Small turning shops run short batches on one or two lathes with 6-inch chucks. The operator is tied to the lathe door, and the evening shift is lost. They need a movable lathe-tending cell: a cart with a collaborative robot arm that carries its own stock of blanks, loads and unloads the lathe, and can be wheeled to another lathe. The operator must be able to refill it without stopping the arm or standing in its sweep. It works without a fence, among coolant mist and chips. Hands and soft chuck jaws for the next job travel with it.

The maker is a mid-sized automation firm with its own machining, sheet-metal, welding and assembly shops. It has the trade's usual suppliers of castings, mouldings, printed parts, profiles, electronics, drives and surface treatment.

| Need | Target or limit |
|---|---|
| Volume | 60 cells a year |
| Blanks | steel rounds, 60 to 100 mm across, up to 75 mm tall; at least 60 on board |
| Payload at the tool flange, hand included | 20 kg |
| Reach, shoulder to tool flange | at least 1,250 mm |
| Return to the same point | within 0.1 mm |
| Tool flange | ISO 9409-1-50-4-M6 |
| Change parts on board | at least four hands; two sets of three soft jaws, each 26 x 38 x 80 mm |
| Floor space, arm parked, store open for filling and for unloading | 2.5 x 1.25 m |
| Height, arm parked | 2.6 m |
| Mass, empty | 850 kg; moved by two people |
| Supply | single phase 200 V, 3.4 kW; air at 0.5 to 0.7 MPa |
| Lathe connection | dry contacts for door, chuck, cycle and stop |
| Safety | contact limits of ISO/TS 15066; a stop must not drop the part |
| Cost to make | about 40,000 dollars |

## Design

**A store with two ends**

The heaviest blank is 0.589 dm³ × 7.85 = 4.6 kg. Sixty of them on a 120 mm grid cover 0.86 m². On one table they would lie in the arm's sweep, where the operator would have to refill them. A chain conveyor needs 60 × 0.12 = 7.2 m of chain, which fills the same area, and a drive. I stack the store instead: six drawers at a pitch of 125 mm, twelve pockets each, 72 places. They run through the cabinet and open 712 mm to either end, so one end is filled while the arm works at the other. A 75 mm blank stands 56 mm above its tray's rim, 9 mm below the next tray.

Twelve blanks weigh 55 kg, so each drawer is rated at 60 kg. With about 16 kg of tray that is 76 kg, on a bought pair of slides rated at 90 kg. The tray is a mitred frame of 60 × 20 × 2.5 mm tube. Its 5 mm aluminium part plate is laser cut, so another pattern of pockets costs only another program. Each pocket is 106 mm wide, with a 90° vee toward the arm. A drawer pushed shut by the operator stops while moving that way, so the jolt seats the blanks. The vee's 30 mm root radius lets even a 60 mm blank seat.

Six drawer drives would eat into the cost aim. The arm pulls each drawer by a lug, and a sprung bolt locks it shut or fully out to the arm. A shock absorber takes a full drawer at 0.5 m/s: ½ × 76 × 0.5² = 9.5 J of its 15 J.

The levelling pads stand 0.27 m either side of the cabinet's middle, and a full drawer out to the arm has its weight 0.48 m beyond them. Six full drawers give 6 × 76 × 0.48 = 219 kg m, against roughly 604 × 0.27 = 163 kg m from the rest of the cell: it tips. Two give 73 kg m, but the arm stretched out over the same end with 20 kg adds 486 / 9.81 = 50 about its shoulder. This stands 0.085 m outside the pads; with some 30 kg of links that costs 50 × 0.085 + 30 × 0.27 = 12 more, and braking it, 200 N at 1.4 m, another 29: 164 in all. The controller therefore frees only one drawer to each end at a time, which makes 127 kg m.

**Where the arm stands**

The arm stands on the deck, and its foot leans 30° toward the drawers' arm end. This moves the shoulder 245 × sin 30° = 122 mm outward. To pick the farthest blank from the lowest drawer, the wrist must be 1,048 mm from the shoulder; with an upright foot it would be 1,140 mm, of 1,259 mm available. The price is that J1 now carries weight, about half of J2's load.

A bought 20 kg collaborative arm would use up about the whole cost aim. I build the arm from bought gears, frameless motors, bearings and brakes. Its links of 710 and 540 mm, a flange length of 160 mm and a wrist offset of 150 mm reach √(1,410² + 150²) = 1,418 mm.

One arcminute of backlash moves the tool 0.4 mm at that reach, which rules out ordinary planetary gears. I use strain wave gears at 160:1. For 20 kg with its centre 150 mm beyond the flange, and estimated link weights:

- J2: 20 × 9.81 × 1.56 = 306 N m, plus 180 for the links, makes 486. The motor gives 4.5 × 160 × 0.77 = 554.
- J1: about 245 of 554 N m.
- J3: 167 + 45 = 212 of 252 N m.
- J4: 68 + 7 = 75 of 80 N m, with J5 bent square.
- J5: 61 + 4 = 65 of 80 N m.
- J6 sees only what hangs off its axis: 20 kg at 100 mm is 20 of 80 N m.

J2's brake holds 6.5 × 160 = 1,040 N m. Among the crossed roller bearings I check J4's, the smallest size with the longest lever: 181 N m over a 58 mm roller circle is 2 × 181 / 0.058 = 6.2 kN, or 6.5 kN with the weight itself, against an assumed static rating of 24 kN.

Each joint is a cartridge in one of three sizes, built on the bench and screwed into its casting. Housings are turned from aluminium, with pilot and bearing seat cut in one chucking. A spoked steel flexure between gear and link measures torque, so the arm feels contact. Each joint's board has two separate channels.

The five links and the foot are sand cast in A356. Die-casting tools at perhaps 30,000 dollars each would add 3,000 dollars a cell in the first year, and billet would mostly become chips. Casting asks for even walls, here 4.5 mm in the links, and openings for the core. The openings also give access to the wiring, and sintered PA12 caps on foam gaskets close them; six shapes at 60 a year do not pay for moulds. At the upper arm's waist, about 110 mm across, even J2's full peak gives 840,000 / 37,500 = 22 MPa, against about 60 in fatigue for A356-T6. The ends cut open for the caps are weaker, and their stress has still to be worked out.

**A deck that stays put**

Braking the arm pushes the deck sideways with about 200 N. Four posts of 60 × 60 × 5 mm tube, 931 mm long and held at both ends, let it move 0.03 mm. Posts of 40 × 40 × 3 would allow 0.17 mm, more than the whole position target. Base plate and deck are 20 mm steel. The wedge under the arm is welded from plate, and the arm's seat is milled afterwards, so weld distortion does not reach the foot.

The skins are 2 mm steel, laser cut and folded, which needs no tools. Four levelling casters rated at 500 kg carry 700 kg plus up to 6 × 60 = 360 kg in the drawers, 265 kg each on average, and about 410 kg each under a full drawer and the arm out to one end. After a move the arm's camera reads a marker at the lathe, and a plate on the deck gives it the cabinet's own position.

**Hand, rack and leads**

A bought air gripper closes both jaws by one piston, with 540 N each at 0.6 MPa. Its fingers have four settings; two of them cover 60 to 100 mm. The tool changer stays locked without air, and check valves keep the grip. The table is slotted aluminium profile, so the rack can be rearranged. Five forks take hands, three shelves take six chuck jaws, and a small second hand handles those jaws.

Motor and bus leads run through the hollow joints. The wrist joints' 10 mm bore cannot also take three air hoses and two hand leads, so these run outside in a 28 mm conduit. Air passes a filter and a dump valve. A stop dumps the air and brakes the arm with its motors; the brakes then fall in, and torque goes off after 0.5 s.

**Building and servicing it**

The frame is welded, tapped and painted. Slide walls go in, then the drawers from the bottom up, the electrics panel, the deck with the controller, and the upper box over it. The arm is assembled outward from the upper arm, its harness threaded, its caps closed, and it is set on the wedge; the hand comes last. The electrics open through a latched door in the back. Changing a joint means drawing the harness back, since the motor leads run in one piece.

**Check against the brief**

- Volume: the processes suit 60 cells a year; the shop's capacity is to be tested.
- Blanks: met, 72 places for 60.
- Payload: not yet shown for 20 kg with its centre on the flange's axis, up to 150 mm beyond it: J4 has only 5 N m to spare, on estimated weights. The links must be weighed, and J4 needs a stronger motor if they load it with more than 12 N m instead of 7. This hand holds parts farther out, which limits a part to about 10 kg; the heaviest blank is 4.6 kg.
- Reach: met, 1,418 mm for 1,250.
- Return within 0.1 mm: to be tested.
- Tool flange: met, with the bolt circle, the 31.5 mm pilot, the pin hole and the 63 mm rim. The output screws' heads need 76 mm, which would not enter a hand bored for the rim, so only the last 8 mm are turned down to 63. The screws' holes notch the rim there and leave eight even lands of 16 mm, two thirds of the way round, which still centre a hand. Coolant can reach the screws through the notches and creep under their heads toward the strain gauge, which thread lock does not stop, so peelable silicone has to cover the heads.
- Change parts: places for four hands and six jaws, just enough, but one of the forks this takes can't be relied on yet. The camera's lens ring reaches 1 mm past the coupling face and would touch a hand in the next fork, so three of the five forks can be used at once; the small hand hangs on its own post. At the lowest front fork the camera passes a nest by an estimated 0.5 mm, too little to rely on: the nest needs shorter legs before that fork counts.
- Floor space: met, 2,243 × 1,128 mm of 2,500 × 1,250. Height: met, 2,347 mm of 2,600.
- Mass: met, 700 kg of 850. Moving by two people: to be tested.
- Supply: met; the controller takes 3 kVA and the 24 V side about 0.15 kW, 3.15 of 3.4 in all. At 0.5 MPa of air the grip falls to 540 × 5 / 6 = 450 N a jaw; with a friction of 0.15 that still holds 135 N, against 45 N for the heaviest blank.
- Lathe connection: met, through interface relays.
- Contact limits, sealing against coolant, and holding the part through a stop: to be tested. The slots for the controller's fan are open to mist and need filter mats, which aren't in the model yet. At full pressure the jaws would put 540 N on a trapped finger, where 140 N is allowed. An electronic regulator on the panel therefore lets them close at 0.15 MPa, and gives full pressure only once a measuring sensor finds them at the part's width, which two fixed switches could not do for every blank. That leaves 540 × 0.15 / 0.6 = 135 N a jaw. But a finger caught between one jaw and a part held fast takes both jaws' share, 270 N, so the pressure must drop to about 0.07 MPa, for 126 N, or a weaker gripper be found. The force has to be measured, and whether the gripper and the hand's valve work evenly at so little air has to be tested, as has what a fault in the regulator or the sensor would do. The small hand, with 220 N a jaw at 0.6 MPa, always works at 0.15 MPa: its 55 N hold 16 N, against 6 N for a chuck jaw. Whether its own gripper and valve work at so little air has to be tested too. One scanner watches one corner. It does not see over the table and rack, so the arm always keeps to its collaborative speed there. It does the same wherever else someone can come within reach unseen, as round the front corner, at some cost in cycle time.
- Cost: not costed; the parts list has to be priced before release. The arm's own joints, sand castings, folded sheet and undriven drawers serve it.

Two trade-offs remain. The conduit does not allow every pose the joints could reach, and the arm can meet the cabinet or reach over it to the operator's end; the controller's zones prevent all of these. The small cartridges have only 1.25 mm of flange outside their screw holes, because the slim wrist bounds them.

The tests named above come before the cell's release.

design.py (build123d, millimetres) builds the pieces and their assembly, and ends with product, the parts list, where each made piece names the folder of its shop programs. Its other words: bodies: what moves as one, the first standing still; joins: how the copies of a body hold; joints: a tree, each at 0 in the pose drawn; stops: copies that meet at the end of a range; loops: pins that close a linkage; couples: gears, screws, belts and cables; cables: drawn only; order: each copy with the way it comes from, and how far; show: about six seconds of the product at work; carries: the load of its use; yearly: how many are made in a year; spec: the ratings, loads, sizes and flows of such a product; drives: what moves each axis; tools: tool points with their payload. Part 1 of 7:

FILE: design.py
import contextlib
import copy
import functools
import math
from collections import defaultdict
from types import SimpleNamespace

from build123d import *
from build123d import BRep_Builder


# ---------------------------------------------------------------- cabinet (x from the operator's end, y from the front)
WIDTH, DEPTH = 763, 951
CASTER_H, BASE_T = 110, 20
FLOOR = CASTER_H + BASE_T
DECK_TOP, DECK_T = 1081, 20
FRAME_TOP = DECK_TOP - DECK_T
SHEET = 2
TUBE, TUBE_WALL, TUBE_R = 60, 5, 8  # frame of square tube
TOP_RAIL_WALL, TOP_RAIL_R = 8, 12  # thick enough for the deck's M8 threads
POST_X, POST_Y = SHEET + TUBE / 2, 58
POST_H = FRAME_TOP - FLOOR
RAIL_W, RAIL_D, RAIL_Y = 30, 20, 18  # light rails that carry the skins
SEAM_X = SHEET + RAIL_W
SKIN_Z = (135, FRAME_TOP - 1)
SKIN_FLANGE = 27
SKIN_SCREWS = (160, 380, 595, 812, 1030)
POST_SCREWS = (220, 380, 595, 812, 1015)
RAIL_SCREWS = (FLOOR + TUBE / 2, FRAME_TOP - TUBE / 2)
DRAWER_WINDOW = (88, 585, 195, 975)
SERVICE_WINDOW = (625, 823, 235, 930)
SERVICE_PANEL = (590, 860, 197, 968)
SERVICE_SCREWS = [(y, z) for y in (604, 846) for z in (225, 582, 940)]
INLET, INLET_WAYS = (720, 280), {"supply": (-10, 8, 13), "air": (-4, -14, 8), "scanner": (14, 0, 6), "lathe": (8, 15, 12)}  # one gland; each way: y, z, diameter
DECK_SCREWS = [(x, y) for x in (120, WIDTH - 120) for y in (POST_Y, DEPTH - POST_Y)]
DECK_END_SCREWS = [(x, DEPTH / 2 + y) for x in (POST_X, WIDTH - POST_X) for y in (-130, 130)]
DECK_HOLES = [(180, 760), (525, 625)]  # cable ways
MARKER, MARKER_AT, MARKER_SCREWS = 60, (715, 400), [(-22, -22), (22, 22)]  # the camera finds the cabinet by it
BAY_DOOR, BAY_HINGE_Z, LATCH_AT, LATCH_D = (50, 280, 255, 915), (375, 795), (244, 672), 19  # the opening in the back skin (x, z), to the breaker and the air's filter
BAY_SWING, DOOR_STOP_L = 196, 400
LATHE_PLUG, LATHE_PLUG_AT = (36, 85), (WIDTH + 200, 880)
LABEL = (98, 115, 1)
LABELS = [(111, 968), (111, 816), (653, 868)]
CASTER_AT, CASTER_TRAIL, WHEEL_D, WHEEL_W = 85, 40, 75, 44
CASTER_HOLES = [(x, y) for x in (-42, 42) for y in (-48, 48)]

# ---------------------------------------------------------------- drawers
DRAWERS, DRAWER_PITCH, DRAWER_TOP = 6, 125, 908
TRAY_L, TRAY_W, TRAY_H, TRAY_Y = 703, 400, 60, 335
RIM_W, RIM_WALL, RIM_R = 20, 2.5, 3  # the tray is a frame of rectangular tube; its screws bear inside the outer wall, and pass through holes in the inner one
BEARER, BEARER_X = (20, 10), (-260, 0, 260)  # flat bars under the floor
TRAVEL = 712
DRAWN_OUT = {2: -TRAVEL, 5: TRAVEL}
SLIDE_L, SLIDE_H, SLIDE_T, SLIDE_Z, SLIDE_LUG = 740, 36, 19, -44, 10
SLIDE_SCREWS, SLIDE_HOLES = (-290, 40, 290), [80 * (k - 3.5) for k in range(8)]
TRAY_SCREWS = [SLIDE_HOLES[k] for k in (0, 2, 5, 7)]
WALL_T, WALL_L, WALL_FLANGE = 4, 635, 50
WALL_Y = TRAY_W / 2 + SLIDE_T
WALL_SCREWS = [(x, WALL_Y - 30) for x in (-250, 0, 250)]
CAGED_NUT, NUT_FLOAT, CAGED_NUT_HOLE = (14, 6.5), 1.5, 12  # square nuts M8 that float under the walls' top flanges, to meet the deck's screws
WALL_WAY_Z = FLOOR + 55  # for the front switches' leads
PLATE_L, PLATE_W, PLATE_T, PLATE_Z = 661, 358, 5, -14
NEST_Z, FLOOR_T = PLATE_Z - PLATE_T, 3  # the floor, on which the blanks stand
NEST_X = [48 + 118 * (k - 1.5) for k in range(4)]
NEST_Y = (-120, 0, 120)
POCKET, POCKET_VEE, POCKET_R, POCKET_CHAMFER = 106, 71, 30, 31  # across; from its middle to the point of its vee of 90 degrees; the radius there; the corners at the operator's end
PLATE_SHIFTS = {"Part plate": 0, "Offset part plate": 40}  # the third drawer's pockets lie nearer to the arm
PLATE_SCREWS = [(x, y / 2) for x in BEARER_X[::2] for y in NEST_Y[::2]]
LUG, LUG_Y, LUG_PIN = (60, 30, 54), 80, (12, 100)
LUG_SCREWS, SPARE_LUG_Y = (-16, -42), -148  # the lug has a second place
HANDLE_D, HANDLE_SPAN, HANDLE_OUT, HANDLE_Z = 12, 150, 56, -10
DOG_L, DOG_T, DOG_X, DOG_Z, DOG_SCREWS = 50, 10, 275, (-24, 6), (-7.5, -18)  # on the tray's front; a switch sees it when the drawer is shut
FLAG, FLAG_X = (36, 16, 21), -245  # on the tray's back rim; by it and the front dog the camera finds an open drawer
SHUT_SWITCH_Z, END_SWITCH_Z, END_SWITCH_X, SWITCH_REACH = sum(DOG_Z) / 2, -12, 361, 9  # the switches stand 3 or more off their dogs
# The lock is at the tray's back. Its coil only frees a drawer: the sprung bolt then rides up a dog's ramp and drops in behind it
LOCK_X, LOCK_Z, LOCK_NOSE, LOCK_REACH, LOCK_BOLT, LOCK_STROKE, LOCK_SCREWS = 335, -17, 16, 8, 10, 15, [(-9, -24), (9, -24)]
BACK_DOG_T, BACK_DOG_SCREW_Z, BOLT_LANE = 15, -7.5, 14
# Shut, the bolt stands between a shock absorber, which stops a full drawer from 0.5 m/s, and a catch. Along the travel from the bolt
LOCK_DOG, LOCK_DOG_H, LOCK_DOG_SCREWS, LOCK_PLAY = (-75, 25), 22, (-52, -22), 1
CATCH_H, CATCH_LAND, CATCH_RAMP = 8, 2, 20
ABSORBER, ABSORBER_CAP, ABSORBER_Y, ABSORBER_STROKE, ABSORBER_THREAD = (10, 56), (8, 3), 8, 10, 20
# Out to the arm, the drawer is held between the slides' stops and the bolt; its end dog is set in slots to suit the slides' travel
END_DOG_L, END_DOG_Z, END_DOG_RAMP, END_DOG_SCREWS, END_PLAY, END_SETTING = 143, (-24, 3), 30, (-35, -91), 2, 3
BAY_ANGLE, BAY_ANGLE_Z, BAY_SCREWS = (298, 40), (192, 999), [(307, z) for z in (210, 450, 700, 980)]  # close the electrics' bay toward the drawers
BLANKS = {"Orange blank": (100, 75), "Red blank": (66, 45)}

# ---------------------------------------------------------------- upper box
BOX_TOP, RIM_H, RIM_T = 1529, 60, 3
TOP_T, SLAT_W, SLAT_T = 6, 120, 20
TOP_Z = BOX_TOP - SLAT_T - TOP_T
NOSE_Y, NOSE_X, BACK_X = 255, 725, 320  # the box is cut back round the arm at 45 degrees
CUT_Y = NOSE_Y + NOSE_X - BACK_X
WALL_CUT = NOSE_X + NOSE_Y - 5  # x + y on the slanted wall
JAMB, BACK_SEAM = 32, BACK_X - 35
DOOR_X, DOOR_Z, DOOR_D = (JAMB + 1, WIDTH - JAMB - 7), (DECK_TOP + 3, BOX_TOP - RIM_H - 3), 18
HINGE_AT, HINGE_D, HINGE_L, HINGE_Z = (WIDTH - JAMB - 3.5, -4), 11, 96, (1142, 1392)
DOOR_SWING = 206
TONGUE_Z, TONGUE_T = -DOOR_D - SHEET, 3  # of the bay door's latch
FOOT = (40, 4, 50)  # angle feet of the box
FEET = [(RIM_T + SHEET, 90, 0), (WIDTH - RIM_T - SHEET, 130, 180)]
JAMB_BAR, JAMB_Y, JAMB_SCREWS = (30, 8, 370), 45, (1110, 1440)
HATCH, HATCH_AT = (220, 330), (185, 1275)
HATCH_SCREWS = [(u, v) for u in (-98, 98) for v in (-150, 150)]
HATCH_COVER, HATCH_COVER_SCREWS, FINGER_PULL = (-108, 80, -103, 131), [(52, 19), (52, 109)], (44, 64)  # the pull's diameter and height
CATCH_AT = (130, RIM_T + DOOR_D)
CATCH_SCREWS = [(-12, 27), (12, 27)]
CONTROLLER, CONTROLLER_AT = (410, 370, 277), (290, 235)
CONTROLLER_PLUGS, PLUG_L = {"mains": (290, 1150, 26), "safety": (250, 1180, 20), "fieldbus": (215, 1210, 16), "pendant": (325, 1260, 22), "arm": (120, 1200, 40), "camera": (180, 1245, 16), "scanner": (152, 1280, 16)}, 35  # on the side behind the door: y, z, diameter
CONTROLLER_SCREWS = [(x, y) for x in (-217, 217) for y in (-140, 140)]
STATION, STATION_AT, STATION_BUTTONS = (62, 265, 130), (268, 1340), (-85, -35, 15, 85)
STATION_SCREWS = [(y, z) for y in (-110, 110) for z in (-45, 45)]
HOLDER_AT, HOLDER_REACH, HOLDER_LEAN = (575, 1160), 247, 30
HOLDER_SCREWS, BACKING = [(0, -32), (0, 32)], (60, 8)  # the bar behind the wall
BOX_LUG_SIZE, BOX_LUG_HOLE = (95, 40, 8), 75  # the back of the box is screwed down from under the deck
BOX_LUGS = [(RIM_T + SHEET + BACKING[1], HOLDER_AT[0] + 10, 0), (RIM_T + SHEET, 830, 0), (BACK_X - RIM_T - SHEET, 830, 180)]
PENDANT, PENDANT_AT, PENDANT_GRIP = (45, 190, 290), (775, 1145), (30, 150, 80)  # stands loose in a pocket on the wall; a T-slot in its grip slides down over the holder's block
DOCK, DOCK_SCREWS = (82, 198, 50), [(-60, 28), (60, 28)]
DOCK_FRONT = 100  # the pocket's high front keeps the pendant from tipping out
HOOK, HOOK_AT, HOOK_SCREWS = (85, 30, 25), (522, 1440), [(0, -18), (0, -36)]  # for the pendant's lead
PENDANT_HOLE, COIL_R, COIL_TURNS, PENDANT_LEAD = (405, 1185), 100, 6.5, 8
HARNESS_HOLE, HARNESS_GLAND = (810, 1322), 50  # the harness's plugs pass through the hole and the gland's nut
BEACON_AT = (133, 762)
TOP_COVER, TOP_COVER_AT, TOP_COVER_SCREWS = 66, (130, 890), [(0, -22), (0, 22)]
TOP_HOLES = [(x + u, y + v) for x, y in ((58, 832), (200, 890)) for u in (-16, 16) for v in (-16, 16)]
SWITCH_BOX, SWITCH_BOX_Z, SWITCH_BOX_AT = (92, 218), (594, 1000, 1056), (724, 760)  # bottom, eave, top, to leave the skins' screws free
SWITCH_BOX_SCREWS = [(y, z) for y in (-70, 70) for z in (-130, 130)]
PANEL_X, PANEL_Y, PANEL_TOP, PANEL_T = (130, 630), 680, 830, 3  # electrics and air behind the back skin
PANEL_SCREWS = [(x, PANEL_Y - 30) for x in (170, 590)]
PANEL_STUD, SWITCH_STUD, SERVICE_STUD, BOX_STUD, FRAME_EARTH = (150, 560), (724, 680), (660, 480), (70, 1410), (600, 760)  # earth studs
DIN_Z, DIN_X = 700, (160, 600)
DIN_UNITS = {"Circuit breaker": (205, 36, 70), "Power supply": (262, 60, 120), "Safety relay": (322, 45, 110), "Lathe relays": (382, 60, 90), "IO module": (480, 120, 70), "Input module": (552, 24, 70), "Earth terminals": (578, 24, 50)}
AIR_UNITS = {"Filter regulator": (215, 400), "Dump valve": (335, 400), "Valve block": (480, 400), "Grip regulator": (480, 260)}
DRAIN = (AIR_UNITS["Filter regulator"][0], PANEL_Y + PANEL_T + 32)
SCANNER_Z, SCANNER_KNEE, SCANNER_ALONG, SCANNER_T = (135, 245), 1070, 93, 10
SCANNER_PLATE, SCANNER_LEG, SCANNER_NECK = (25, 70, 250), 160, 165  # thick, bottom, top; its length; the top of the arm that carries it
SCAN_Z, SCAN_WAIST, SCAN_R, SCAN_ARM_END = (115, 178), 76, 8, 1035  # the free band; the plate's width in it, and its corners; where the arm drops under it
STRUT_Z, STRUT_OUT, STRUT_T = 60, 98, 5  # the levelling foot under the scanner
FAN, FAN_AT, VENT_AT = (120, 38, 105), (150, 1380), (110, 1200)  # cooling of the controller
VENT_SLOTS = [12 * k for k in range(-3, 4)]
BUSHES = {"Deck bush": (80, DECK_T), "Wall bush": (40, WALL_T), "Small bush": (20.5, SHEET)}  # hole, length

# ---------------------------------------------------------------- table and rack (profiles with 8 mm slots)
SLOT = [(4.1, 0), (4.1, 2.2), (8, 2.2), (8, 4.7), (4, 9)]  # half width, depth
SLAT_X, SLAT_Y, SLOT_PITCH = 30, 8, 40
SLATS = {"Long slat": 700, "Middle slat": 455, "Short slat": 270}  # two of each
SLAT_SCREW = 40
RACK, RACK_TOP, RACK_AT, POST_CAP_T = 60, 2347, (137, 133), 4
GUSSET, GUSSET_HOLE, GUSSET_T = 52, 35, 5
FORK, FORK_SLOT, FORK_Z = (138, 78, 5), (72, 31.5, 12), (1838, 1998, 2158)
SIDE_FORK_Z = [z + 15 for z in FORK_Z[:2]]
FORK_FOOT, FORK_RIB, FORK_LEDGE = (5, 84, 5), (21, 35, 20), (12, 45)  # a fork's bracket, from the post's middle: the foot's start, height, thickness; the rib's start, end, stand-off; the ledge's height, stand-off
FORK_FOOT_SCREWS, FORK_SCREWS = (-32, 32), [(28, -22), (28, 22)]
RACK_SENSORS, SENSOR_H, SENSOR_EAR = {"Rack sensor": (7, 50), "Slim sensor": (21, 20)}, 30, 3  # where its body starts, and how far it stands out
HUMP_X, HUMP_R, HUMP_H, PARK_LIFT = 93, 8, 3, 4  # a hand, its jaws shut, is lifted over a hump in the fork and set down on it, far enough out for the camera's bracket to pass the post
SHELF_POST_AT, SHELF_POST_TOP = (-30, 530), 2290
SHELF_Z, SHELF_W, SHELF_L, SHELF_RISE, SHELF_T = (1830, 2025, 2220), 240, 58, 15, 3
SHELF_NESTS, SHELF_NEST, NEST_GROOVE = [(68, -85), (68, 85)], (70, 60, 34), (28, 20)
PRONG_TIP, PRONG_TAPER, PRONG_T, PRONG_GAP = 50, (22, 8), 12, (-5, 24, 8)  # each nest lies on two prongs; between them (start, width, radius) the hand's fingers pass
CHUCK_JAW, CHUCK_JAW_SLOT, CHUCK_JAW_HOLES = (26, 38, 80), (12, 5), (15, 35)  # soft top jaw of a 6-inch power chuck, for two screws M10; one stands in each nest
RACK_PLATE, RACK_PLATE_T, RACK_SPACER = (-62, 240, 236, 570), 12, 26
RACK_PLATE_Z = BOX_TOP + RACK_SPACER + RACK_PLATE_T
RACK_PLATE_SCREWS = [(x, y) for x in (80, 225) for y in (268, 548)]
HOOD = [(-21, 0), (-21, 203), (75, 203), (190, 36), (190, 0)]
HOOD_Y, HOOD_FOOT = (240, 480), 28
HOOD_SCREWS = [(206, 310), (206, 440)]
PAD, PAD_WINDOW = (112, 90, 3), (88, 66)  # half sizes
PAD_SCREWS = [(u, v) for u in (-100, 0, 100) for v in (-78, 0, 78) if u or v]
CHIP_TRAY, NOZZLE_Z, NOZZLE_D, HOSE_HOLE = (206, 238, 25), 68, 12, (17.5, 630)  # the tray pulls out of the hood's back, under the blow-off nozzle
LEG, LEG_H, LEG_X, LEG_Y = 30, 112, (292, 347, 378), 118
JAW_NEST, JAW_NEST_AT = (158, 100, 44), (323, 118)
FINGER_NEST, FINGER_NESTS, NEST_WINDOW = (150, 8), [(655, 88), (500, 168)], 96
GUIDE, NEST_KNOB = (14, 28, 9), (50, 22)  # a guide block stands at each side of the window; on the left plate a clamping knob takes the place of the far one
# The spare hand, for chuck jaws (z back along its axis from the gripper's rear face, x along its jaws' travel)
SPARE_AT, SPARE_LEAN = (365, 252, 1696), 52
SPARE_GRIPPER, SPARE_STROKE, SPARE_TOOL = (72, 36, 84), 5, (70, 27)
SPARE_PISTON, SPARE_PISTON_Z, SPARE_CAM_PIN, SPARE_CAM_AT, SPARE_STOP = (32, 5), -54, 4, (11, -62), (24, 28)  # a piston and a wedge, as in the working hand
SPARE_JAW, SPARE_FINGER, SPARE_FINGER_Z, SPARE_FINGER_SCREWS = (24, 32, 28, 24), (10, 20, 82), -86, (-92, -102)  # the jaw's inner and outer face, width and length; it closes from 28 to 18 across
SPARE_VALVE, SPARE_VALVE_Z, SPARE_VALVE_SCREWS, SPARE_PORTS = (28, 34), (-114, -33), (-39, -66), [(27, -104), (42, -96)]
SPARE_TOOL_SCREWS, SPARE_CONTACT_SCREWS = [(-15, 0), (15, 0)], [(x, SPARE_TOOL[0] / 2 + 1, 14) for x in (-9, 9)]
SPARE_MODULE, SPARE_AIR_Y, SPARE_CONTACT_Y = (30, 44, 20), 53, 62  # flush with the coupling face; its air seal and its sprung pins meet the master's air block and contacts
SPARE_PINS, SPARE_PIN = (-18, -36), (6, 65)  # it hangs on two pins of a post, and the arm draws it off them
SPARE_POST, SPARE_POST_X = (50, 25, 165), 382

# ---------------------------------------------------------------- arm
ARM_FOOT, ARM_LEAN = (613, 810, 1194), 30
SHOULDER_H, UPPER_L, UPPER_ASIDE, FORE_L, WRIST_ASIDE, FLANGE_L = 245, 710, 218, 540, 150, 160
POSE = (-18.5, 40, 102.5, 46, 13, 118.5)  # J1 to J6 from the upright arm
AXIS_RANGE = (180, 180, 270, 190, 180, 225)  # each way
WEDGE, WEDGE_T, WEDGE_CHEEK = (220, 240), 20, 12
WEDGE_FOOT, WEDGE_FOOT_T = (470, 750, 675, 945), 15
WEDGE_SCREWS = [(x, y) for x in (490, 730) for y in (692, 928)]
WEDGE_HOLES = [(x, y) for x in (-95, 95) for y in (-75, 75)]  # to lift the wedge, and to hold it on the mill
WEDGE_DOWELS, FOOT_DOWEL, FOOT_PILOT, FOOT_PLAY = [(ARM_FOOT[0], y) for y in (685, 935)], (8, 20), 2, 0.2  # the arm's datum: a seat milled after welding, and dowels
FOOT_D, FOOT_T, FOOT_CIRCLE, BASE_WAIST = 192, 22, 168, 138
WALL, CAP_WALL, GAP = 4.5, 3, 1
GASKET_T, GASKET = 2, 1.4  # the caps' foam, free and squeezed
SEAL_CORD, SEAL_CHAMFER, FOOT_SEAL = 1, 1.4, (142, 2)  # O-rings, squeezed a fifth
J1_MOUTH, J2_MOUTH, J3_MOUTH, J4_MOUTH, J5_MOUTH, J6_MOUTH = 123, 121, 79, 103, 67, 92  # from the crossing of the axes
SHOULDER_R, ELBOW_R, ELBOW_NECK_R, WRIST_R, FLANGE_R = 80, 68.5, 66, 54.5, 53
SKIN_TOLERANCE = 0.04  # of the cast and sintered skins
UPPER_TUBE = [(120, 70.5), (190, 64), (310, 56.5), (430, 54), (535, 58), (600, 61.5)]  # from J2, radius
FORE_TUBE = [(152, 61), (215, 54), (300, 49), (390, 47.5), (452, 50.5)]  # from J3, radius
NECK_D, NECK_Z, COUPLING_D, NECK_SCREW_Z = 112, 112, 100, 129  # under the forearm's ring
NECK_FLARE = (146, 170)  # from J3: the neck's bore flares into the tube, so that the cast wall grows steadily toward the riser
BASE_RING, FORE_RING, FLANGE_RING = (85, 150, 154), (132, 124), (122, 98, 102)
TOOL_FLANGE_D, TOOL_RIM, TOOL_CIRCLE, TOOL_PILOT = 76, (63, 8), 50, 31.5  # ISO 9409-1-50-4-M6; the rim: across, long
both_sides = lambda *points: [*points, *((-u, v) for u, v in points if u)]
# Each cap's parting from one end to the other (y, z), its screws on that plane (across, along), and their size.
CAPS = {
    "Shoulder": (((80, -66), (-72, 80)), both_sides((63, -44), (63, 45), (0, -97)), 4),
    "Upper arm root": (((-291, 98), (-226, -80)), both_sides((0, -88), (61, -30), (35, 58)), 4),
    "Upper arm head": (((-212, 778), (-280, 598)), both_sides((0, 89), (55, 37), (39, -40), (0, -78)), 4),
    "Elbow": (((10, -68), (67, 70)), both_sides((0, 66), (48, 22), (27, -40)), 4),
    "Forearm": (((53, -62), (-12, 54)), both_sides((38, -38), (28, 38)), 3),
    "Wrist": (((-53, 42), (42, -54)), both_sides((33, -41), (38, 32)), 3),
}
CONDUIT_D = 28
STRAPS = {"Upper strap 1": ("upper arm", 230, -20), "Upper strap 2": ("upper arm", 450, -20), "Forearm strap 1": ("forearm", 255, 305), "Forearm strap 2": ("forearm", 310, 305), "Forearm strap 3": ("forearm", 340, 305)}  # along the link, turn of the eye
STRAP_W, STRAP_T, SADDLE, CLIP_EYE = 20, 1.5, (2, 22), CONDUIT_D / 2 + 9


def joint_size(**sizes):
    """The sizes of a joint cartridge, and the levels that follow from them. z = 0 is its seat in the casting, +z the output."""
    s = SimpleNamespace(**sizes)
    s.pilot = s.cup + 6
    s.bearing_top = s.flange_t + s.bearing_w
    s.cup_top = s.flange_t + 2
    s.sensor_z = s.bearing_top + 2
    s.face = s.sensor_z + s.sensor_t
    s.gear_z = s.cup_top - s.cup_l
    s.gauge_z = s.face - SENSOR_RELIEF
    s.seal_z = s.cup_top - s.boss_t
    s.ball_z = s.gear_z - s.ball[2]
    s.front_z = s.ball_z - BALL_SHOULDER
    s.stack_z = s.front_z - WINDING_GAP - s.winding
    s.cover_z = s.stack_z - s.stack - s.winding - WINDING_GAP - COVER_PILOT
    s.brake_z = s.cover_z - 4
    s.rear_z = s.brake_z + 3
    s.wave_top = s.gear_z + s.spline_w - 3
    s.carrier_z = s.brake_z - s.brake_l
    s.board_z = s.carrier_z - CARRIER_H
    return s


BOARD_D, BOARD_BORE, BOARD_T, BOARD_CIRCLE, BOARD_TURN, CARRIER_H = 62, 21, 1.6, 54, 30, 9.5  # the inside of the joints
CARRIER_BORE, CARRIER_PILOT, CARRIER_POST, BRAKE_PILOT = 49, (59, 1.5), (6, 3), 1.5
MOTOR_RING, OUTPUT_RING, SPRING_H, EDGE_BUSH_L = (46, 38, 4), (34, 20, 2), 1.5, 3
MOTOR_RING_Z, OUTPUT_RING_Z, TUBE_BALL_Z, HUB_END, SHAFT_END = 2, 1.4, 5.5, -0.6, CARRIER_H + 1  # from the board's face
WINDING_GAP, COVER_PILOT, BALL_SHOULDER, BEARING_CAP_T = 2, 1.5, 1.5, 6
SPOKES, SENSOR_RELIEF, DOWEL, DOWEL_DEPTH = 16, 1, (4, 10), 5
MOTOR_SOCKET, MOTOR_PLUG, MOTOR_PLUG_Y, EARTH_TURN = (9, 20, 10), (7, 6), 12, 115
ANCHOR_T, ANCHOR_SPACER, ANCHOR_TURN, TONGUE, TIE = 1, 2, 120, (5, 6), (2.5, 1)  # behind each board, the leads that twist in its joint are tied to a tongue
GAUGE_D, GAUGE_CLIP, GAUGE_CLIP_TURN, GAUGE_LOOP = 1.6, (4, 5, 3.4), 202.5, (1.75, 2.5)  # past its clip, the gauge's lead takes the twist in a loop: turns and pitch
# Bolt circles are (diameter, count, screw), each enough to carry its peak torque by friction; a circlip is (groove diameter, groove width); bearings and seals are (bore, outside, width).
WIDE_SHAFT = dict(ball=(25, 37, 7), tube_ball=(20, 27, 4), cap=(44, 4, 2.5), cap_seal=(28, 35, 4), tip_seal=(22, 28, 4), circlip=(22.9, 1.3), rotor_seat=30, shaft_bore=20, tube=(18, 16), lead=4.5)
SLIM_SHAFT = dict(ball=(17, 26, 5), tube_ball=(15, 21, 4), cap=(34, 4, 2.5), cap_seal=(20, 28, 4), tip_seal=(15, 21, 3), circlip=(15.2, 1.1), rotor_seat=21, shaft_bore=13, tube=(12, 10), lead=3.5)
LARGE = joint_size(name="Large", grade=40, gear=135, cup=102, cup_l=53, spline_w=24, boss=68, boss_t=8, flange=153, flange_t=8, bearing_w=20, roller=8, static_kn=55, sink=22, sensor=106, sensor_t=14, window=(74, 11.5), land=63, relief=87, web=10, eye=76,
                   mount=(144, 16, 5), through=(120, 12, 6), hub=(50, 8, 10), output=(96, 12, 6), rear=(106.5, 4, 3), motor_flange=10, motor=113, stator=100, rotor=64, stack=28, winding=6, **WIDE_SHAFT,
                   brake=100, brake_l=16, watts=1000, motor_nm=4.5, peak=840, brake_nm=6.5, brake_watts=12, grams=dict(gear=1700, bearing=1900, motor=1080, brake=700))
MEDIUM = joint_size(name="Medium", grade=32, gear=110, cup=82, cup_l=44, spline_w=20, boss=54, boss_t=7, flange=129, flange_t=7, bearing_w=18, roller=8, static_kn=45, sink=19, sensor=88, sensor_t=12, window=(61.5, 9.5), land=52, relief=72.5, web=10, eye=62,
                    mount=(120, 12, 5), through=(100, 12, 5), hub=(40, 8, 8), output=(80, 12, 5), rear=(88, 4, 3), motor_flange=10, motor=94, stator=82, rotor=52, stack=26, winding=6, **WIDE_SHAFT,
                    brake=82, brake_l=14, watts=680, motor_nm=2.05, peak=480, brake_nm=2.5, brake_watts=10, grams=dict(gear=890, bearing=1100, motor=690, brake=400))
SMALL = joint_size(name="Small", grade=25, gear=85, cup=62, cup_l=37, spline_w=15, boss=42, boss_t=5, flange=100, flange_t=6, bearing_w=13, roller=6, static_kn=24, sink=11, sensor=66, sensor_t=10, window=(44.5, 7), land=39, relief=50.5, web=8, eye=46,
                   mount=(93, 12, 4), through=(75, 12, 4), hub=(30, 8, 6), output=(57, 8, 5), rear=(65, 4, 2.5), motor_flange=8, motor=70, stator=60, rotor=38, stack=13, winding=5, **SLIM_SHAFT,
                   brake=59, brake_l=12, watts=200, motor_nm=0.65, peak=190, brake_nm=0.8, brake_watts=8, grams=dict(gear=420, bearing=500, motor=250, brake=150))
RATIO, EFFICIENCY = 160, 0.77
FIT, PRESS, BEARING_FIT = 0.05, 0.04, 0.01  # play of a pilot, interference of a hub and of a bearing (k5), on the diameter
FLAT = 0.4  # depth of the flats that drive the wave generator and the brake disc

# ---------------------------------------------------------------- hand (z up from the tool flange's face)
HAND_PLATE = (100, 12)
CHANGER_CIRCLE, CHANGER_FLANGE, MASTER_Z, TOOL_Z = 116, 8, -42, -88
GRIPPER_PLATE, GRIPPER_SPACER = (92, 92, 18), (84, 60, 17)
PARK_NECK = (FORK_SLOT[1], FORK[2] + 0.5)  # lies in a fork of the rack, notched for its hump
GRIPPER = (151, 60, 63)
GRIPPER_Z = TOOL_Z - GRIPPER_PLATE[2] - GRIPPER_SPACER[2]
JAW_Z = GRIPPER_Z - GRIPPER[2] - 2
TOOL_SCREWS = [(x, y) for x in (-8, 8) for y in (-38, 38)]
GRIPPER_SCREWS = [(x, y) for x in (-32, 32) for y in (-19, 19)]
JAW, JAW_X, JAW_STOP, STROKE = (52, 40, 43), 55, (60, 68), 13
PISTON, PISTON_Z, CAM_PIN, CAM_AT = (50, 6), -22, 6, (19, -31)  # one piston draws both jaws in by slots at 45 degrees
FINGER, FINGER_X, FINGER_PIN, FINGER_PIN_Z, FINGER_LEAD = (30, 40, 80), 66, (5, 50), -34, 3
FINGER_ROWS, FINGER_PIN_X = (72, 61, 50, 39), 60.5  # four settings, which between them grip 18 to 104 across
CAMERA, CAMERA_AT, CAMERA_PLUG = (97, 100, 78), (104, -1), (26, 20, 22)
CAMERA_SCREWS = [(-25, -25), (25, 25)]
EDGE_SCREWS = (-30, 30)
ELBOWS = {"Hose elbow": (10, 14, 16), "Brass elbow": (16, 20, 34), "Speed controller": (12, 16, 16)}  # across, high, and the reach of the outlet
# Each port M5: its place, the way it looks, and the way that its elbow's outlet looks.
MASTER_PORTS = [((-60, -24, -22), (0, -1, 0), (0, 0, 1)), ((27, -58, -31), (0, -1, 0), (0, 0, 1)), ((43, -58, -31), (0, -1, 0), (0, 0, 1))]
VALVE_PORTS = [((-58, -10, 9), (-1, 0, 0), (0, 0, -1)), ((-58, -10, 25), (-1, 0, 0), (0, 0, 1)), ((38, -10, 22), (1, 0, 0), (0, 0, -1))]
GRIPPER_PORTS = [((x, -GRIPPER[1] / 2, -22), (0, -1, 0), (0, 0, 1)) for x in (-54, 54)]

CLEAR = {2.5: 2.9, 3: 3.4, 4: 4.5, 5: 5.5, 6: 6.6, 8: 9, 10: 11}
PITCH = {2.5: 0.45, 3: 0.5, 4: 0.7, 5: 0.8, 6: 1, 8: 1.25, 10: 1.5}
HEAD = {2.5: 4.5, 3: 5.5, 4: 7, 5: 8.5, 6: 10, 8: 13, 10: 16}
KEY = {2.5: 2, 3: 2.5, 4: 3, 5: 4, 6: 5, 8: 6, 10: 8}
CLINCH_HOLE = 6.4  # for a self-clinching nut M5
X, Y, Z = Vector(1, 0, 0), Vector(0, 1, 0), Vector(0, 0, 1)
ORIGIN = [(0, 0, 0)]
CUT = Mode.SUBTRACT
STANDING = (Align.CENTER, Align.CENTER, Align.MIN)


# ================================================================ features
def block(x0, x1, y0, y1, z0, z1, mode=Mode.ADD):
    with Locations(((x0 + x1) / 2, (y0 + y1) / 2, (z0 + z1) / 2)):
        Box(abs(x1 - x0), abs(y1 - y0), abs(z1 - z0), mode=mode)


def facing(point, way):
    return Plane(point, z_dir=way).location


def rods(d, points, way, length, mode=Mode.ADD):
    with Locations(*[facing(p, way) for p in points]):
        Cylinder(d / 2, length, align=STANDING, mode=mode)


def holes(d, points, way, depth):
    rods(d, points, way, depth, CUT)


def level(points, z):
    return [(x, y, z) for x, y in points]


def circle(bolts, z, turn=0):
    """The points of a bolt circle."""
    d, count = bolts[:2]
    return [tuple(Vector(d / 2, 0, z).rotate(Axis.Z, turn + 360 * k / count)) for k in range(count)]


def outline(points):
    """A face through points; a third number chamfers that corner."""
    corners = []
    for k, p in enumerate(points):
        here = Vector(p[:2])
        corners += [here + (Vector(q[:2]) - here).normalized() * p[2] for q in (points[k - 1], points[(k + 1) % len(points)])] if p[2:] else [here]
    face = Face(Wire.make_polygon(corners))
    return face if face.normal_at().Z > 0 else -face


def turn(points, mode=Mode.ADD, at=Location()):
    """Revolves a section of (diameter, z[, chamfer]) about z."""
    add(at * Solid.revolve(Plane.XZ * outline([(p[0] / 2, *p[1:]) for p in points]), 360, Axis.Z), mode=mode)


def ring(outer, inner, z0, z1, mode=Mode.ADD):
    turn([(inner, z0), (outer, z0), (outer, z1), (inner, z1)], mode)


def fold(path, t):
    """The section of a sheet folded along path, with the metal to its left; the inner radius is one thickness."""
    points = [Vector(p) for p in path]
    lefts = [Z.cross(b - a).normalized() for a, b in zip(points, points[1:])]
    other = [p + (a + b) * (t / (1 + a.dot(b))) for p, a, b in zip(points, [lefts[0], *lefts], [*lefts, lefts[-1]])]
    face = Face(Wire.make_polygon(points + other[::-1]))
    for p, q, a, b in zip(points[1:], other[1:], lefts, lefts[1:]):
        for corner, radius in zip((p, q), (2 * t, t) if a.cross(b).Z > 0 else (t, 2 * t)):
            face = face.fillet_2d(radius, [face.vertices().sort_by_distance(corner)[0]])
    return face


def along_x(face, x0, x1, mode=Mode.ADD):
    """Extrudes a section drawn in (y, z)."""
    extrude(Plane.YZ.offset(x0) * face, x1 - x0, dir=X, mode=mode)


def along_y(face, y0, y1, mode=Mode.ADD):
    """Extrudes a section drawn in (x, z)."""
    extrude(Plane.XZ.offset(-y0) * face, y1 - y0, dir=Y, mode=mode)


def along_z(face, z0, z1, mode=Mode.ADD):
    extrude(Plane.XY.offset(z0) * face, z1 - z0, dir=Z, mode=mode)


def oblong(u0, u1, v0, v1, r=0):
    face = outline([(u0, v0), (u1, v0), (u1, v1), (u0, v1)])
    return face.fillet_2d(r, face.vertices()) if r else face


def wrapped(rounds):
    """The face that a band drawn tight round circles (centre, radius) shuts in."""
    sides = []
    for a, ra in rounds:
        for b, rb in rounds:
            if (b - a).length > abs(ra - rb):
                out = (b - a).normalized().rotate(Axis.Z, -math.degrees(math.acos((ra - rb) / (b - a).length)))
                if all((c - a).dot(out) + r < ra + 1e-6 for c, r in rounds):
                    sides.append((math.degrees(math.atan2(out.Y, out.X)), a + out * ra, b + out * rb, b, rb))
    sides.sort(key=lambda side: side[0])
    edges = []
    for (angle, start, end, centre, r), (onward, after, *_) in zip(sides, sides[1:] + sides[:1]):
        edges += [Edge.make_line(start, end), Edge.make_three_point_arc(end, centre + X.rotate(Axis.Z, angle + (onward - angle) % 360 / 2) * r, after)]
    return Face(Wire(edges))


def square_tube(w, h, wall, r):
    return Face(oblong(-w / 2, w / 2, -h / 2, h / 2, r).outer_wire(), [oblong(wall - w / 2, w / 2 - wall, wall - h / 2, h / 2 - wall, r - wall).outer_wire()])


def pan(length, width, height, t, front=None):
    """A sheet with four sides folded up, lying on z = 0; front: another height for the side toward -x."""
    a, b, relief = length / 2, width / 2, 2 * t + 0.5
    along_x(fold([(-b, height), (-b, 0), (b, 0), (b, height)], t), relief - a, a - relief)
    along_y(fold([(-a, front or height), (-a, 0), (a, 0), (a, height)], t), relief - b, b - relief)


def slotted(w, h, slots, bore=0):
    """The section of a profile; slots: for each side, from the bottom anticlockwise, where its slots lie."""
    points = []
    for k, places in enumerate(slots):
        a, b = (w / 2, h / 2) if k % 2 == 0 else (h / 2, w / 2)
        side = [(-a, -b, 0.8)] + [(u + way * half, deep - b) for u in places for way in (-1, 1) for half, deep in SLOT[::-way]]
        points += [(*tuple(Vector(p[:2]).rotate(Axis.Z, 90 * k))[:2], *p[2:]) for p in side]
    return Face(outline(points).outer_wire(), [Wire.make_circle(bore / 2)] if bore else [])


# ================================================================ cabinet
HALF_TURN = Pos(WIDTH, DEPTH) * Rot(0, 0, 180)
DRAWER_AXIS = Pos(WIDTH / 2, TRAY_Y)
CASTERS = [Pos(x, y, CASTER_H) * Rot(0, 0, 180 * (x < WIDTH / 2)) for x in (CASTER_AT, WIDTH - CASTER_AT) for y in (CASTER_AT, DEPTH - CASTER_AT)]
CASTER_SCREWS = [(at.position.X + x, at.position.Y + y) for at in CASTERS for x, y in CASTER_HOLES]
WALL_FIXINGS = [(WIDTH / 2 + x, TRAY_Y + way * y) for way in (-1, 1) for x, y in WALL_SCREWS]
FOOT_SCREWS = [(x + 24 * math.cos(math.radians(a)), y) for x, y, a in FEET]
LUG_FIXINGS = [(x + BOX_LUG_HOLE * math.cos(math.radians(a)), y) for x, y, a in BOX_LUGS]
MARKER_FIXINGS = [(MARKER_AT[0] + x, MARKER_AT[1] + y) for x, y in MARKER_SCREWS]
CONTROLLER_FIXINGS = [(CONTROLLER_AT[0] + x, CONTROLLER_AT[1] + y) for x, y in CONTROLLER_SCREWS]
OUTLET_SCREWS = [(DECK_HOLES[1][0], DECK_HOLES[1][1] + y) for y in (-31, 31)]
SKIN_HOLES = [(y, z) for y in (RAIL_Y, DEPTH - RAIL_Y) for z in SKIN_SCREWS]
END_HOLES = [(y, z) for y in (POST_Y, DEPTH - POST_Y) for z in POST_SCREWS] + [(DEPTH / 2, z) for z in RAIL_SCREWS]
CROSS_L, LONG_L = DEPTH - 2 * POST_Y - TUBE, WIDTH - 2 * POST_X - TUBE


def across(x, points):
    return [(x, y, z) for y, z in points]


def drawer_z(k):
    return DRAWER_TOP - DRAWER_PITCH * k


def make_base_plate():
    with BuildPart() as part:
        along_z(oblong(SHEET, WIDTH - SHEET, RAIL_Y - RAIL_D / 2, DEPTH - RAIL_Y + RAIL_D / 2, 2), 0, BASE_T)
        holes(8, level(CASTER_SCREWS + WALL_FIXINGS + PANEL_SCREWS, 0), Z, BASE_T)
        holes(6, level([FRAME_EARTH], 0), Z, BASE_T)
        holes(CLEAR[8], level([DRAIN], 0), Z, BASE_T)
    return part.part


def make_frame_post():
    with BuildPart() as part:
        along_z(square_tube(TUBE, TUBE, TUBE_WALL, TUBE_R), 0, POST_H)
        holes(5, [(-TUBE / 2, 0, z - FLOOR) for z in POST_SCREWS], X, TUBE_WALL)
    return part.part


def make_skin_rail():
    with BuildPart() as part:
        along_z(square_tube(RAIL_W, RAIL_D, 2, 3), 0, POST_H)
        holes(CLEAR[6], [(-RAIL_W / 2, 0, z - FLOOR) for z in SKIN_SCREWS], X, RAIL_W)
    return part.part


def make_sill_rail():
    with BuildPart() as part:
        along_y(square_tube(TUBE, TUBE, TUBE_WALL, TUBE_R), -CROSS_L / 2, CROSS_L / 2)
        holes(5, [(-TUBE / 2, 0, 0)], X, TUBE_WALL)
    return part.part


def make_cross_rail():
    with BuildPart() as part:
        along_y(square_tube(TUBE, TUBE, TOP_RAIL_WALL, TOP_RAIL_R), -CROSS_L / 2, CROSS_L / 2)
        holes(5, [(-TUBE / 2, 0, 0)], X, TOP_RAIL_WALL)
        holes(8, [(0, y - DEPTH / 2, TUBE / 2) for _, y in DECK_END_SCREWS[:2]], -Z, TOP_RAIL_WALL)
    return part.part


def make_long_rail():
    with BuildPart() as part:
        along_x(square_tube(TUBE, TUBE, TOP_RAIL_WALL, TOP_RAIL_R), -LONG_L / 2, LONG_L / 2)
        holes(8, [(x - WIDTH / 2, 0, TUBE / 2) for x, _ in DECK_SCREWS[::2]], -Z, TOP_RAIL_WALL)
    return part.part

def make_deck():
    """Its screws are sunk, since the upper box and the controller stand over them."""
    with BuildPart() as part:
        along_z(oblong(RIM_T, WIDTH - SHEET, RIM_T, DEPTH - RIM_T, 3), -DECK_T, 0)
        for x, y in DECK_SCREWS + DECK_END_SCREWS + WALL_FIXINGS:
            turn([(0, 0), (18, 0), (CLEAR[8], -4.5), (CLEAR[8], -DECK_T), (0, -DECK_T)], CUT, Pos(x, y))
        holes(10, level(WEDGE_SCREWS, 0), -Z, DECK_T)
        holes(FOOT_DOWEL[0], level(WEDGE_DOWELS, 0), -Z, FOOT_DOWEL[1] / 2 + 2)
        holes(8, level(FOOT_SCREWS + CONTROLLER_FIXINGS, 0), -Z, DECK_T)
        holes(CLEAR[10], level(LUG_FIXINGS, 0), -Z, DECK_T)
        holes(5, level(OUTLET_SCREWS + MARKER_FIXINGS, 0), -Z, DECK_T)
        holes(BUSHES["Deck bush"][0], level(DECK_HOLES[:1], 0), -Z, DECK_T)
        holes(36, level(DECK_HOLES[1:], 0), -Z, DECK_T)
    return part.part


def make_marker_plate():
    with BuildPart() as part:
        along_z(oblong(-MARKER / 2, MARKER / 2, -MARKER / 2, MARKER / 2, 3), 0, SHEET)
        holes(CLEAR[5], level(MARKER_SCREWS, 0), Z, SHEET)
    return part.part


def end_frame(top):
    with BuildPart() as part:
        along_z(fold([(SEAM_X - 1, DEPTH), (0, DEPTH), (0, 0), (SEAM_X - 1, 0)], SHEET), SKIN_Z[0], top)
        for window in (DRAWER_WINDOW, SERVICE_WINDOW):
            along_x(oblong(*window, 4), 0, SHEET, CUT)
        holes(CLEAR[6], across(0, SKIN_HOLES + END_HOLES), X, SHEET)
        holes(CLINCH_HOLE, across(0, SERVICE_SCREWS), X, SHEET)
    return part.part


def make_operator_end():
    return end_frame(DECK_TOP - 1)


def make_robot_end():
    with BuildPart() as part:
        add(end_frame(SKIN_Z[1]).mirror(Plane.YZ))
    return part.part


def make_side_skin():
    half = WIDTH / 2 - SEAM_X
    with BuildPart() as part:
        along_z(fold([(-half, SKIN_FLANGE), (-half, 0), (half, 0), (half, SKIN_FLANGE)], SHEET), *SKIN_Z)
        holes(CLINCH_HOLE, [(-half, RAIL_Y, z) for z in SKIN_SCREWS], X, 2 * half)
    return part.part


def make_back_skin():
    x0, x1, z0, z1 = BAY_DOOR
    with BuildPart() as part:
        add(make_side_skin())
        along_y(oblong(WIDTH / 2 - x1, WIDTH / 2 - x0, z0, z1, 2), 0, SHEET, CUT)
    return part.part


BAY_DOOR_X, BAY_DOOR_Z = (BAY_DOOR[0] + 7, BAY_DOOR[1] - 2), (BAY_DOOR[2] + 2, BAY_DOOR[3] - 2)


def make_bay_door():
    with BuildPart() as part:
        pan(BAY_DOOR_X[1] - BAY_DOOR_X[0], BAY_DOOR_Z[1] - BAY_DOOR_Z[0], DOOR_D, SHEET)
        along_z(Pos(LATCH_AT[0] - sum(BAY_DOOR_X) / 2, LATCH_AT[1] - sum(BAY_DOOR_Z) / 2) * latch_neck(0.2), 0, SHEET, CUT)
    return part.part


def latch_neck(play=0):
    """The two flats keep the latch from turning in the door."""
    return Face(Wire.make_circle((LATCH_D + play) / 2)) & oblong(-8 - play / 2, 8 + play / 2, -LATCH_D, LATCH_D)


def make_door_stop():
    """The bay's door shuts on its lip, and the latch's tongue turns in behind it."""
    with BuildPart() as part:
        along_z(fold([(26, -SHEET), (3, -SHEET), (3, -DOOR_D), (-14, -DOOR_D)], SHEET), -DOOR_STOP_L / 2, DOOR_STOP_L / 2)
    return part.part


SWITCH_FIXINGS = [(SWITCH_BOX_AT[0] + y, SWITCH_BOX_AT[1] + z) for y, z in SWITCH_BOX_SCREWS]


def make_service_panel():
    with BuildPart() as part:
        along_x(oblong(*SERVICE_PANEL, 3), 0, SHEET)
        holes(CLEAR[5], across(0, SERVICE_SCREWS), X, SHEET)
        holes(63.5, across(0, [INLET]), X, SHEET)
        holes(6, across(0, [SERVICE_STUD]), X, SHEET)
    return part.part


def make_switch_panel():
    with BuildPart() as part:
        along_x(oblong(*SERVICE_PANEL, 3), 0, SHEET)
        holes(CLEAR[5], across(0, SERVICE_SCREWS + SWITCH_FIXINGS), X, SHEET)
        holes(32.5, across(0, [SWITCH_BOX_AT]), X, SHEET)
        holes(6, across(0, [SWITCH_STUD]), X, SHEET)
    return part.part


def make_label_plate():
    with BuildPart() as part:
        along_y(oblong(-LABEL[0] / 2, LABEL[0] / 2, -LABEL[1] / 2, LABEL[1] / 2, 2), -LABEL[2], 0)
    return part.part


def make_slide_wall():
    y = -WALL_Y - WALL_T
    with BuildPart() as part:
        along_x(fold([(y + WALL_FLANGE, POST_H), (y, POST_H), (y, 0), (y + WALL_FLANGE, 0)], WALL_T), -WALL_L / 2, WALL_L / 2)
        holes(CLEAR[8], [(x, -v, 0) for x, v in WALL_SCREWS], Z, WALL_T)
        holes(CAGED_NUT_HOLE, [(x, -v, POST_H) for x, v in WALL_SCREWS], -Z, WALL_T)
        holes(CLEAR[5], [(x, y, drawer_z(k) + SLIDE_Z - FLOOR) for k in range(DRAWERS) for x in SLIDE_SCREWS], Y, WALL_T)
        holes(12, [(DOG_X, y, drawer_z(k) + SHUT_SWITCH_Z - FLOOR) for k in range(DRAWERS)], Y, WALL_T)  # M12 x 1, for the front wall's switches
        holes(5, [(way * x, y, z - FLOOR) for way in (-1, 1) for x, z in BAY_SCREWS], Y, WALL_T)
        holes(BUSHES["Wall bush"][0], [(0, y, WALL_WAY_Z - FLOOR)], Y, WALL_T)
    return part.part


def bay_angle(way, t):
    """From the back wall to the cabinet's end; y = 0 is the wall's face."""
    start, leg = BAY_ANGLE
    path = [(way * start, 0), (way * (WIDTH / 2 - SHEET - 0.3), 0), (way * (WIDTH / 2 - SHEET - 0.3), leg)]
    along_z(fold(path[::way], t), *BAY_ANGLE_Z)
    holes(CLEAR[5], [(way * x, 0, z) for x, z in BAY_SCREWS], Y, t)


def make_bay_angle():
    with BuildPart() as part:
        bay_angle(-1, SHEET)
    return part.part


def make_lock_angle():
    with BuildPart() as part:
        bay_angle(1, WALL_T)
        for z in map(drawer_z, range(DRAWERS)):
            holes(12, [(END_SWITCH_X, 0, z + END_SWITCH_Z)], Y, WALL_T)  # M12 x 1
            holes(LOCK_NOSE + 0.3, [(LOCK_X, 0, z + LOCK_Z)], Y, WALL_T)
            holes(4, [(LOCK_X + u, 0, z + LOCK_Z + v) for u, v in LOCK_SCREWS], Y, WALL_T)
    return part.part


def make_panel_plate():
    with BuildPart() as part:
        along_x(fold([(PANEL_Y - 55, 0), (PANEL_Y + PANEL_T, 0), (PANEL_Y + PANEL_T, PANEL_TOP - FLOOR)], PANEL_T), *PANEL_X)
        holes(CLEAR[8], level(PANEL_SCREWS, 0), Z, PANEL_T)
        holes(CLINCH_HOLE, [(x, PANEL_Y, DIN_Z - FLOOR) for x in (DIN_X[0] + 15, DIN_X[1] - 15)], Y, PANEL_T)
        holes(CLEAR[5], [(x + u, PANEL_Y, z - FLOOR) for x, z in AIR_UNITS.values() for u in (-20, 20)], Y, PANEL_T)
        holes(6, [(PANEL_STUD[0], PANEL_Y, PANEL_STUD[1] - FLOOR)], Y, PANEL_T)
    return part.part


SCANNER_SEAT = Plane(Vector(WIDTH + SCANNER_T, SCANNER_KNEE, sum(SCANNER_Z) / 2) + (X - Y) * (SCANNER_ALONG / math.sqrt(2)), x_dir=Y - X, z_dir=X + Y).location
SCANNER_SCREWS = [(-25, 0), (25, 0)]
SCANNER_FIXINGS = [(DEPTH - POST_Y, POST_SCREWS[0]), (DEPTH - RAIL_Y, SKIN_SCREWS[0])]


def on(frame, points, z=0):
    """Points of a frame's own plane, in the frame that it lies in."""
    return [(frame * Pos(*p[:2], z)).position for p in points]


def normal(frame):
    return Plane(frame).z_dir


def make_scanner_bracket():
    """Its arm runs past the cabinet's corner, and under the scan plane to the plate."""
    y0, y1, low = SERVICE_PANEL[1] + 8, SCANNER_KNEE + math.ceil(SCANNER_PLATE[0] * math.sqrt(2)), SCANNER_PLATE[1]
    with BuildPart() as part:
        along_x(outline([(y0, SCANNER_Z[0], 4), (DEPTH - 35, SCANNER_Z[0]), (DEPTH, low), (y1, low), (y1, SCAN_Z[0]), (SCAN_ARM_END, SCAN_Z[0], SCAN_R), (SCAN_ARM_END, SCANNER_NECK, 4), (DEPTH, SCANNER_NECK, 10), (DEPTH, SCANNER_Z[1], 4), (y0, SCANNER_Z[1], 4)]), WIDTH, WIDTH + SCANNER_T)
        holes(CLEAR[5], across(WIDTH, SCANNER_FIXINGS), X, SCANNER_T)
    return part.part


def scan_notches():
    return [oblong(way * SCAN_WAIST / 2, way * SCANNER_LEG, *(z - sum(SCANNER_Z) / 2 for z in SCAN_Z), SCAN_R) for way in (-1, 1)]


def make_scanner_plate():
    """Drawn on the scanner's seat; its root is mitred to the bracket, and both edges are notched for the beam."""
    (t, low, top), middle = SCANNER_PLATE, sum(SCANNER_Z) / 2
    with BuildPart() as part:
        along_y(outline([(SCANNER_ALONG - SCANNER_LEG, 0), (SCANNER_ALONG, 0), (SCANNER_ALONG + t, t), (SCANNER_ALONG - SCANNER_LEG, t)]), low - middle, top - middle)
        for notch in scan_notches():
            along_z(notch, 0, t, CUT)
        holes(CLEAR[5], level(SCANNER_SCREWS, 0), Z, t)
    return part.part


STRUT_DROP = STRUT_Z + STRUT_T - sum(SCANNER_Z) / 2


def make_scanner_strut():
    with BuildPart() as part:
        along_x(fold([(-20, 0), (STRUT_DROP, 0), (STRUT_DROP, STRUT_OUT + 20)], STRUT_T), -18, 18)
        holes(13, [(0, STRUT_DROP, STRUT_OUT)], -Y, STRUT_T)
    return part.part


# ================================================================ drawers (origin: the middle of the tray's rim)
END_DOG_X = LOCK_X + LOCK_BOLT / 2 + END_PLAY - TRAVEL + END_DOG_L  # its ramp's toe
DOG_FIXINGS = [(DOG_X, -TRAY_W / 2, z) for z in DOG_SCREWS]
LOCK_DOG_FIXINGS = [(LOCK_X + x, TRAY_W / 2, BACK_DOG_SCREW_Z) for x in LOCK_DOG_SCREWS]
END_DOG_FIXINGS = [(END_DOG_X + x, TRAY_W / 2, BACK_DOG_SCREW_Z) for x in END_DOG_SCREWS]


def tray_rail(length):
    """A mitred side of the tray, along x; its outer face is y = 0."""
    along_x(Pos(RIM_W / 2, -TRAY_H / 2) * square_tube(RIM_W, TRAY_H, RIM_WALL, RIM_R), -length / 2, length / 2)
    for way in (1, -1):
        along_z(outline([(way * (length / 2 + 1), -1), (way * (length / 2 + 1), RIM_W + 1), (way * (length / 2 - RIM_W - 1), RIM_W + 1)]), -TRAY_H, 0, CUT)


def rail_holes(d, points):
    """At each (x, z) a hole for a screw in the outer wall, and one for its head and key in the inner."""
    holes(CLEAR[d], [(x, 0, z) for x, z in points], Y, RIM_WALL)
    holes(HEAD[d] + 0.5, [(x, RIM_W, z) for x, z in points], -Y, RIM_WALL)


def make_tray_front_rail():
    with BuildPart() as part:
        tray_rail(TRAY_L)
        rail_holes(5, [(x, SLIDE_Z) for x in TRAY_SCREWS])
        holes(5, [(x, 0, z) for x, _, z in DOG_FIXINGS], Y, RIM_WALL)
    return part.part


def make_tray_back_rail(slotted_for_dog=True):
    with BuildPart() as part:
        tray_rail(TRAY_L)
        rail_holes(5, [(x, SLIDE_Z) for x in TRAY_SCREWS] + [(-x, z) for x, _, z in LOCK_DOG_FIXINGS + END_DOG_FIXINGS])
        holes(5, [(-FLAG_X, RIM_W / 2, 0)], -Z, RIM_WALL)
        if slotted_for_dog:
            with BuildSketch(Plane.XZ):
                with Locations(*[(-x, z) for x, _, z in END_DOG_FIXINGS]):
                    SlotCenterToCenter(2 * END_SETTING, CLEAR[5])
            extrude(amount=-RIM_WALL, mode=CUT)
    return part.part


def make_tray_handle_rail():
    with BuildPart() as part:
        tray_rail(TRAY_W)
        rail_holes(6, [(way * HANDLE_SPAN / 2, HANDLE_Z) for way in (1, -1)])
    return part.part


def make_tray_lug_rail():
    with BuildPart() as part:
        tray_rail(TRAY_W)
        rail_holes(6, [(y, z) for y in (LUG_Y, SPARE_LUG_Y) for z in LUG_SCREWS])
    return part.part
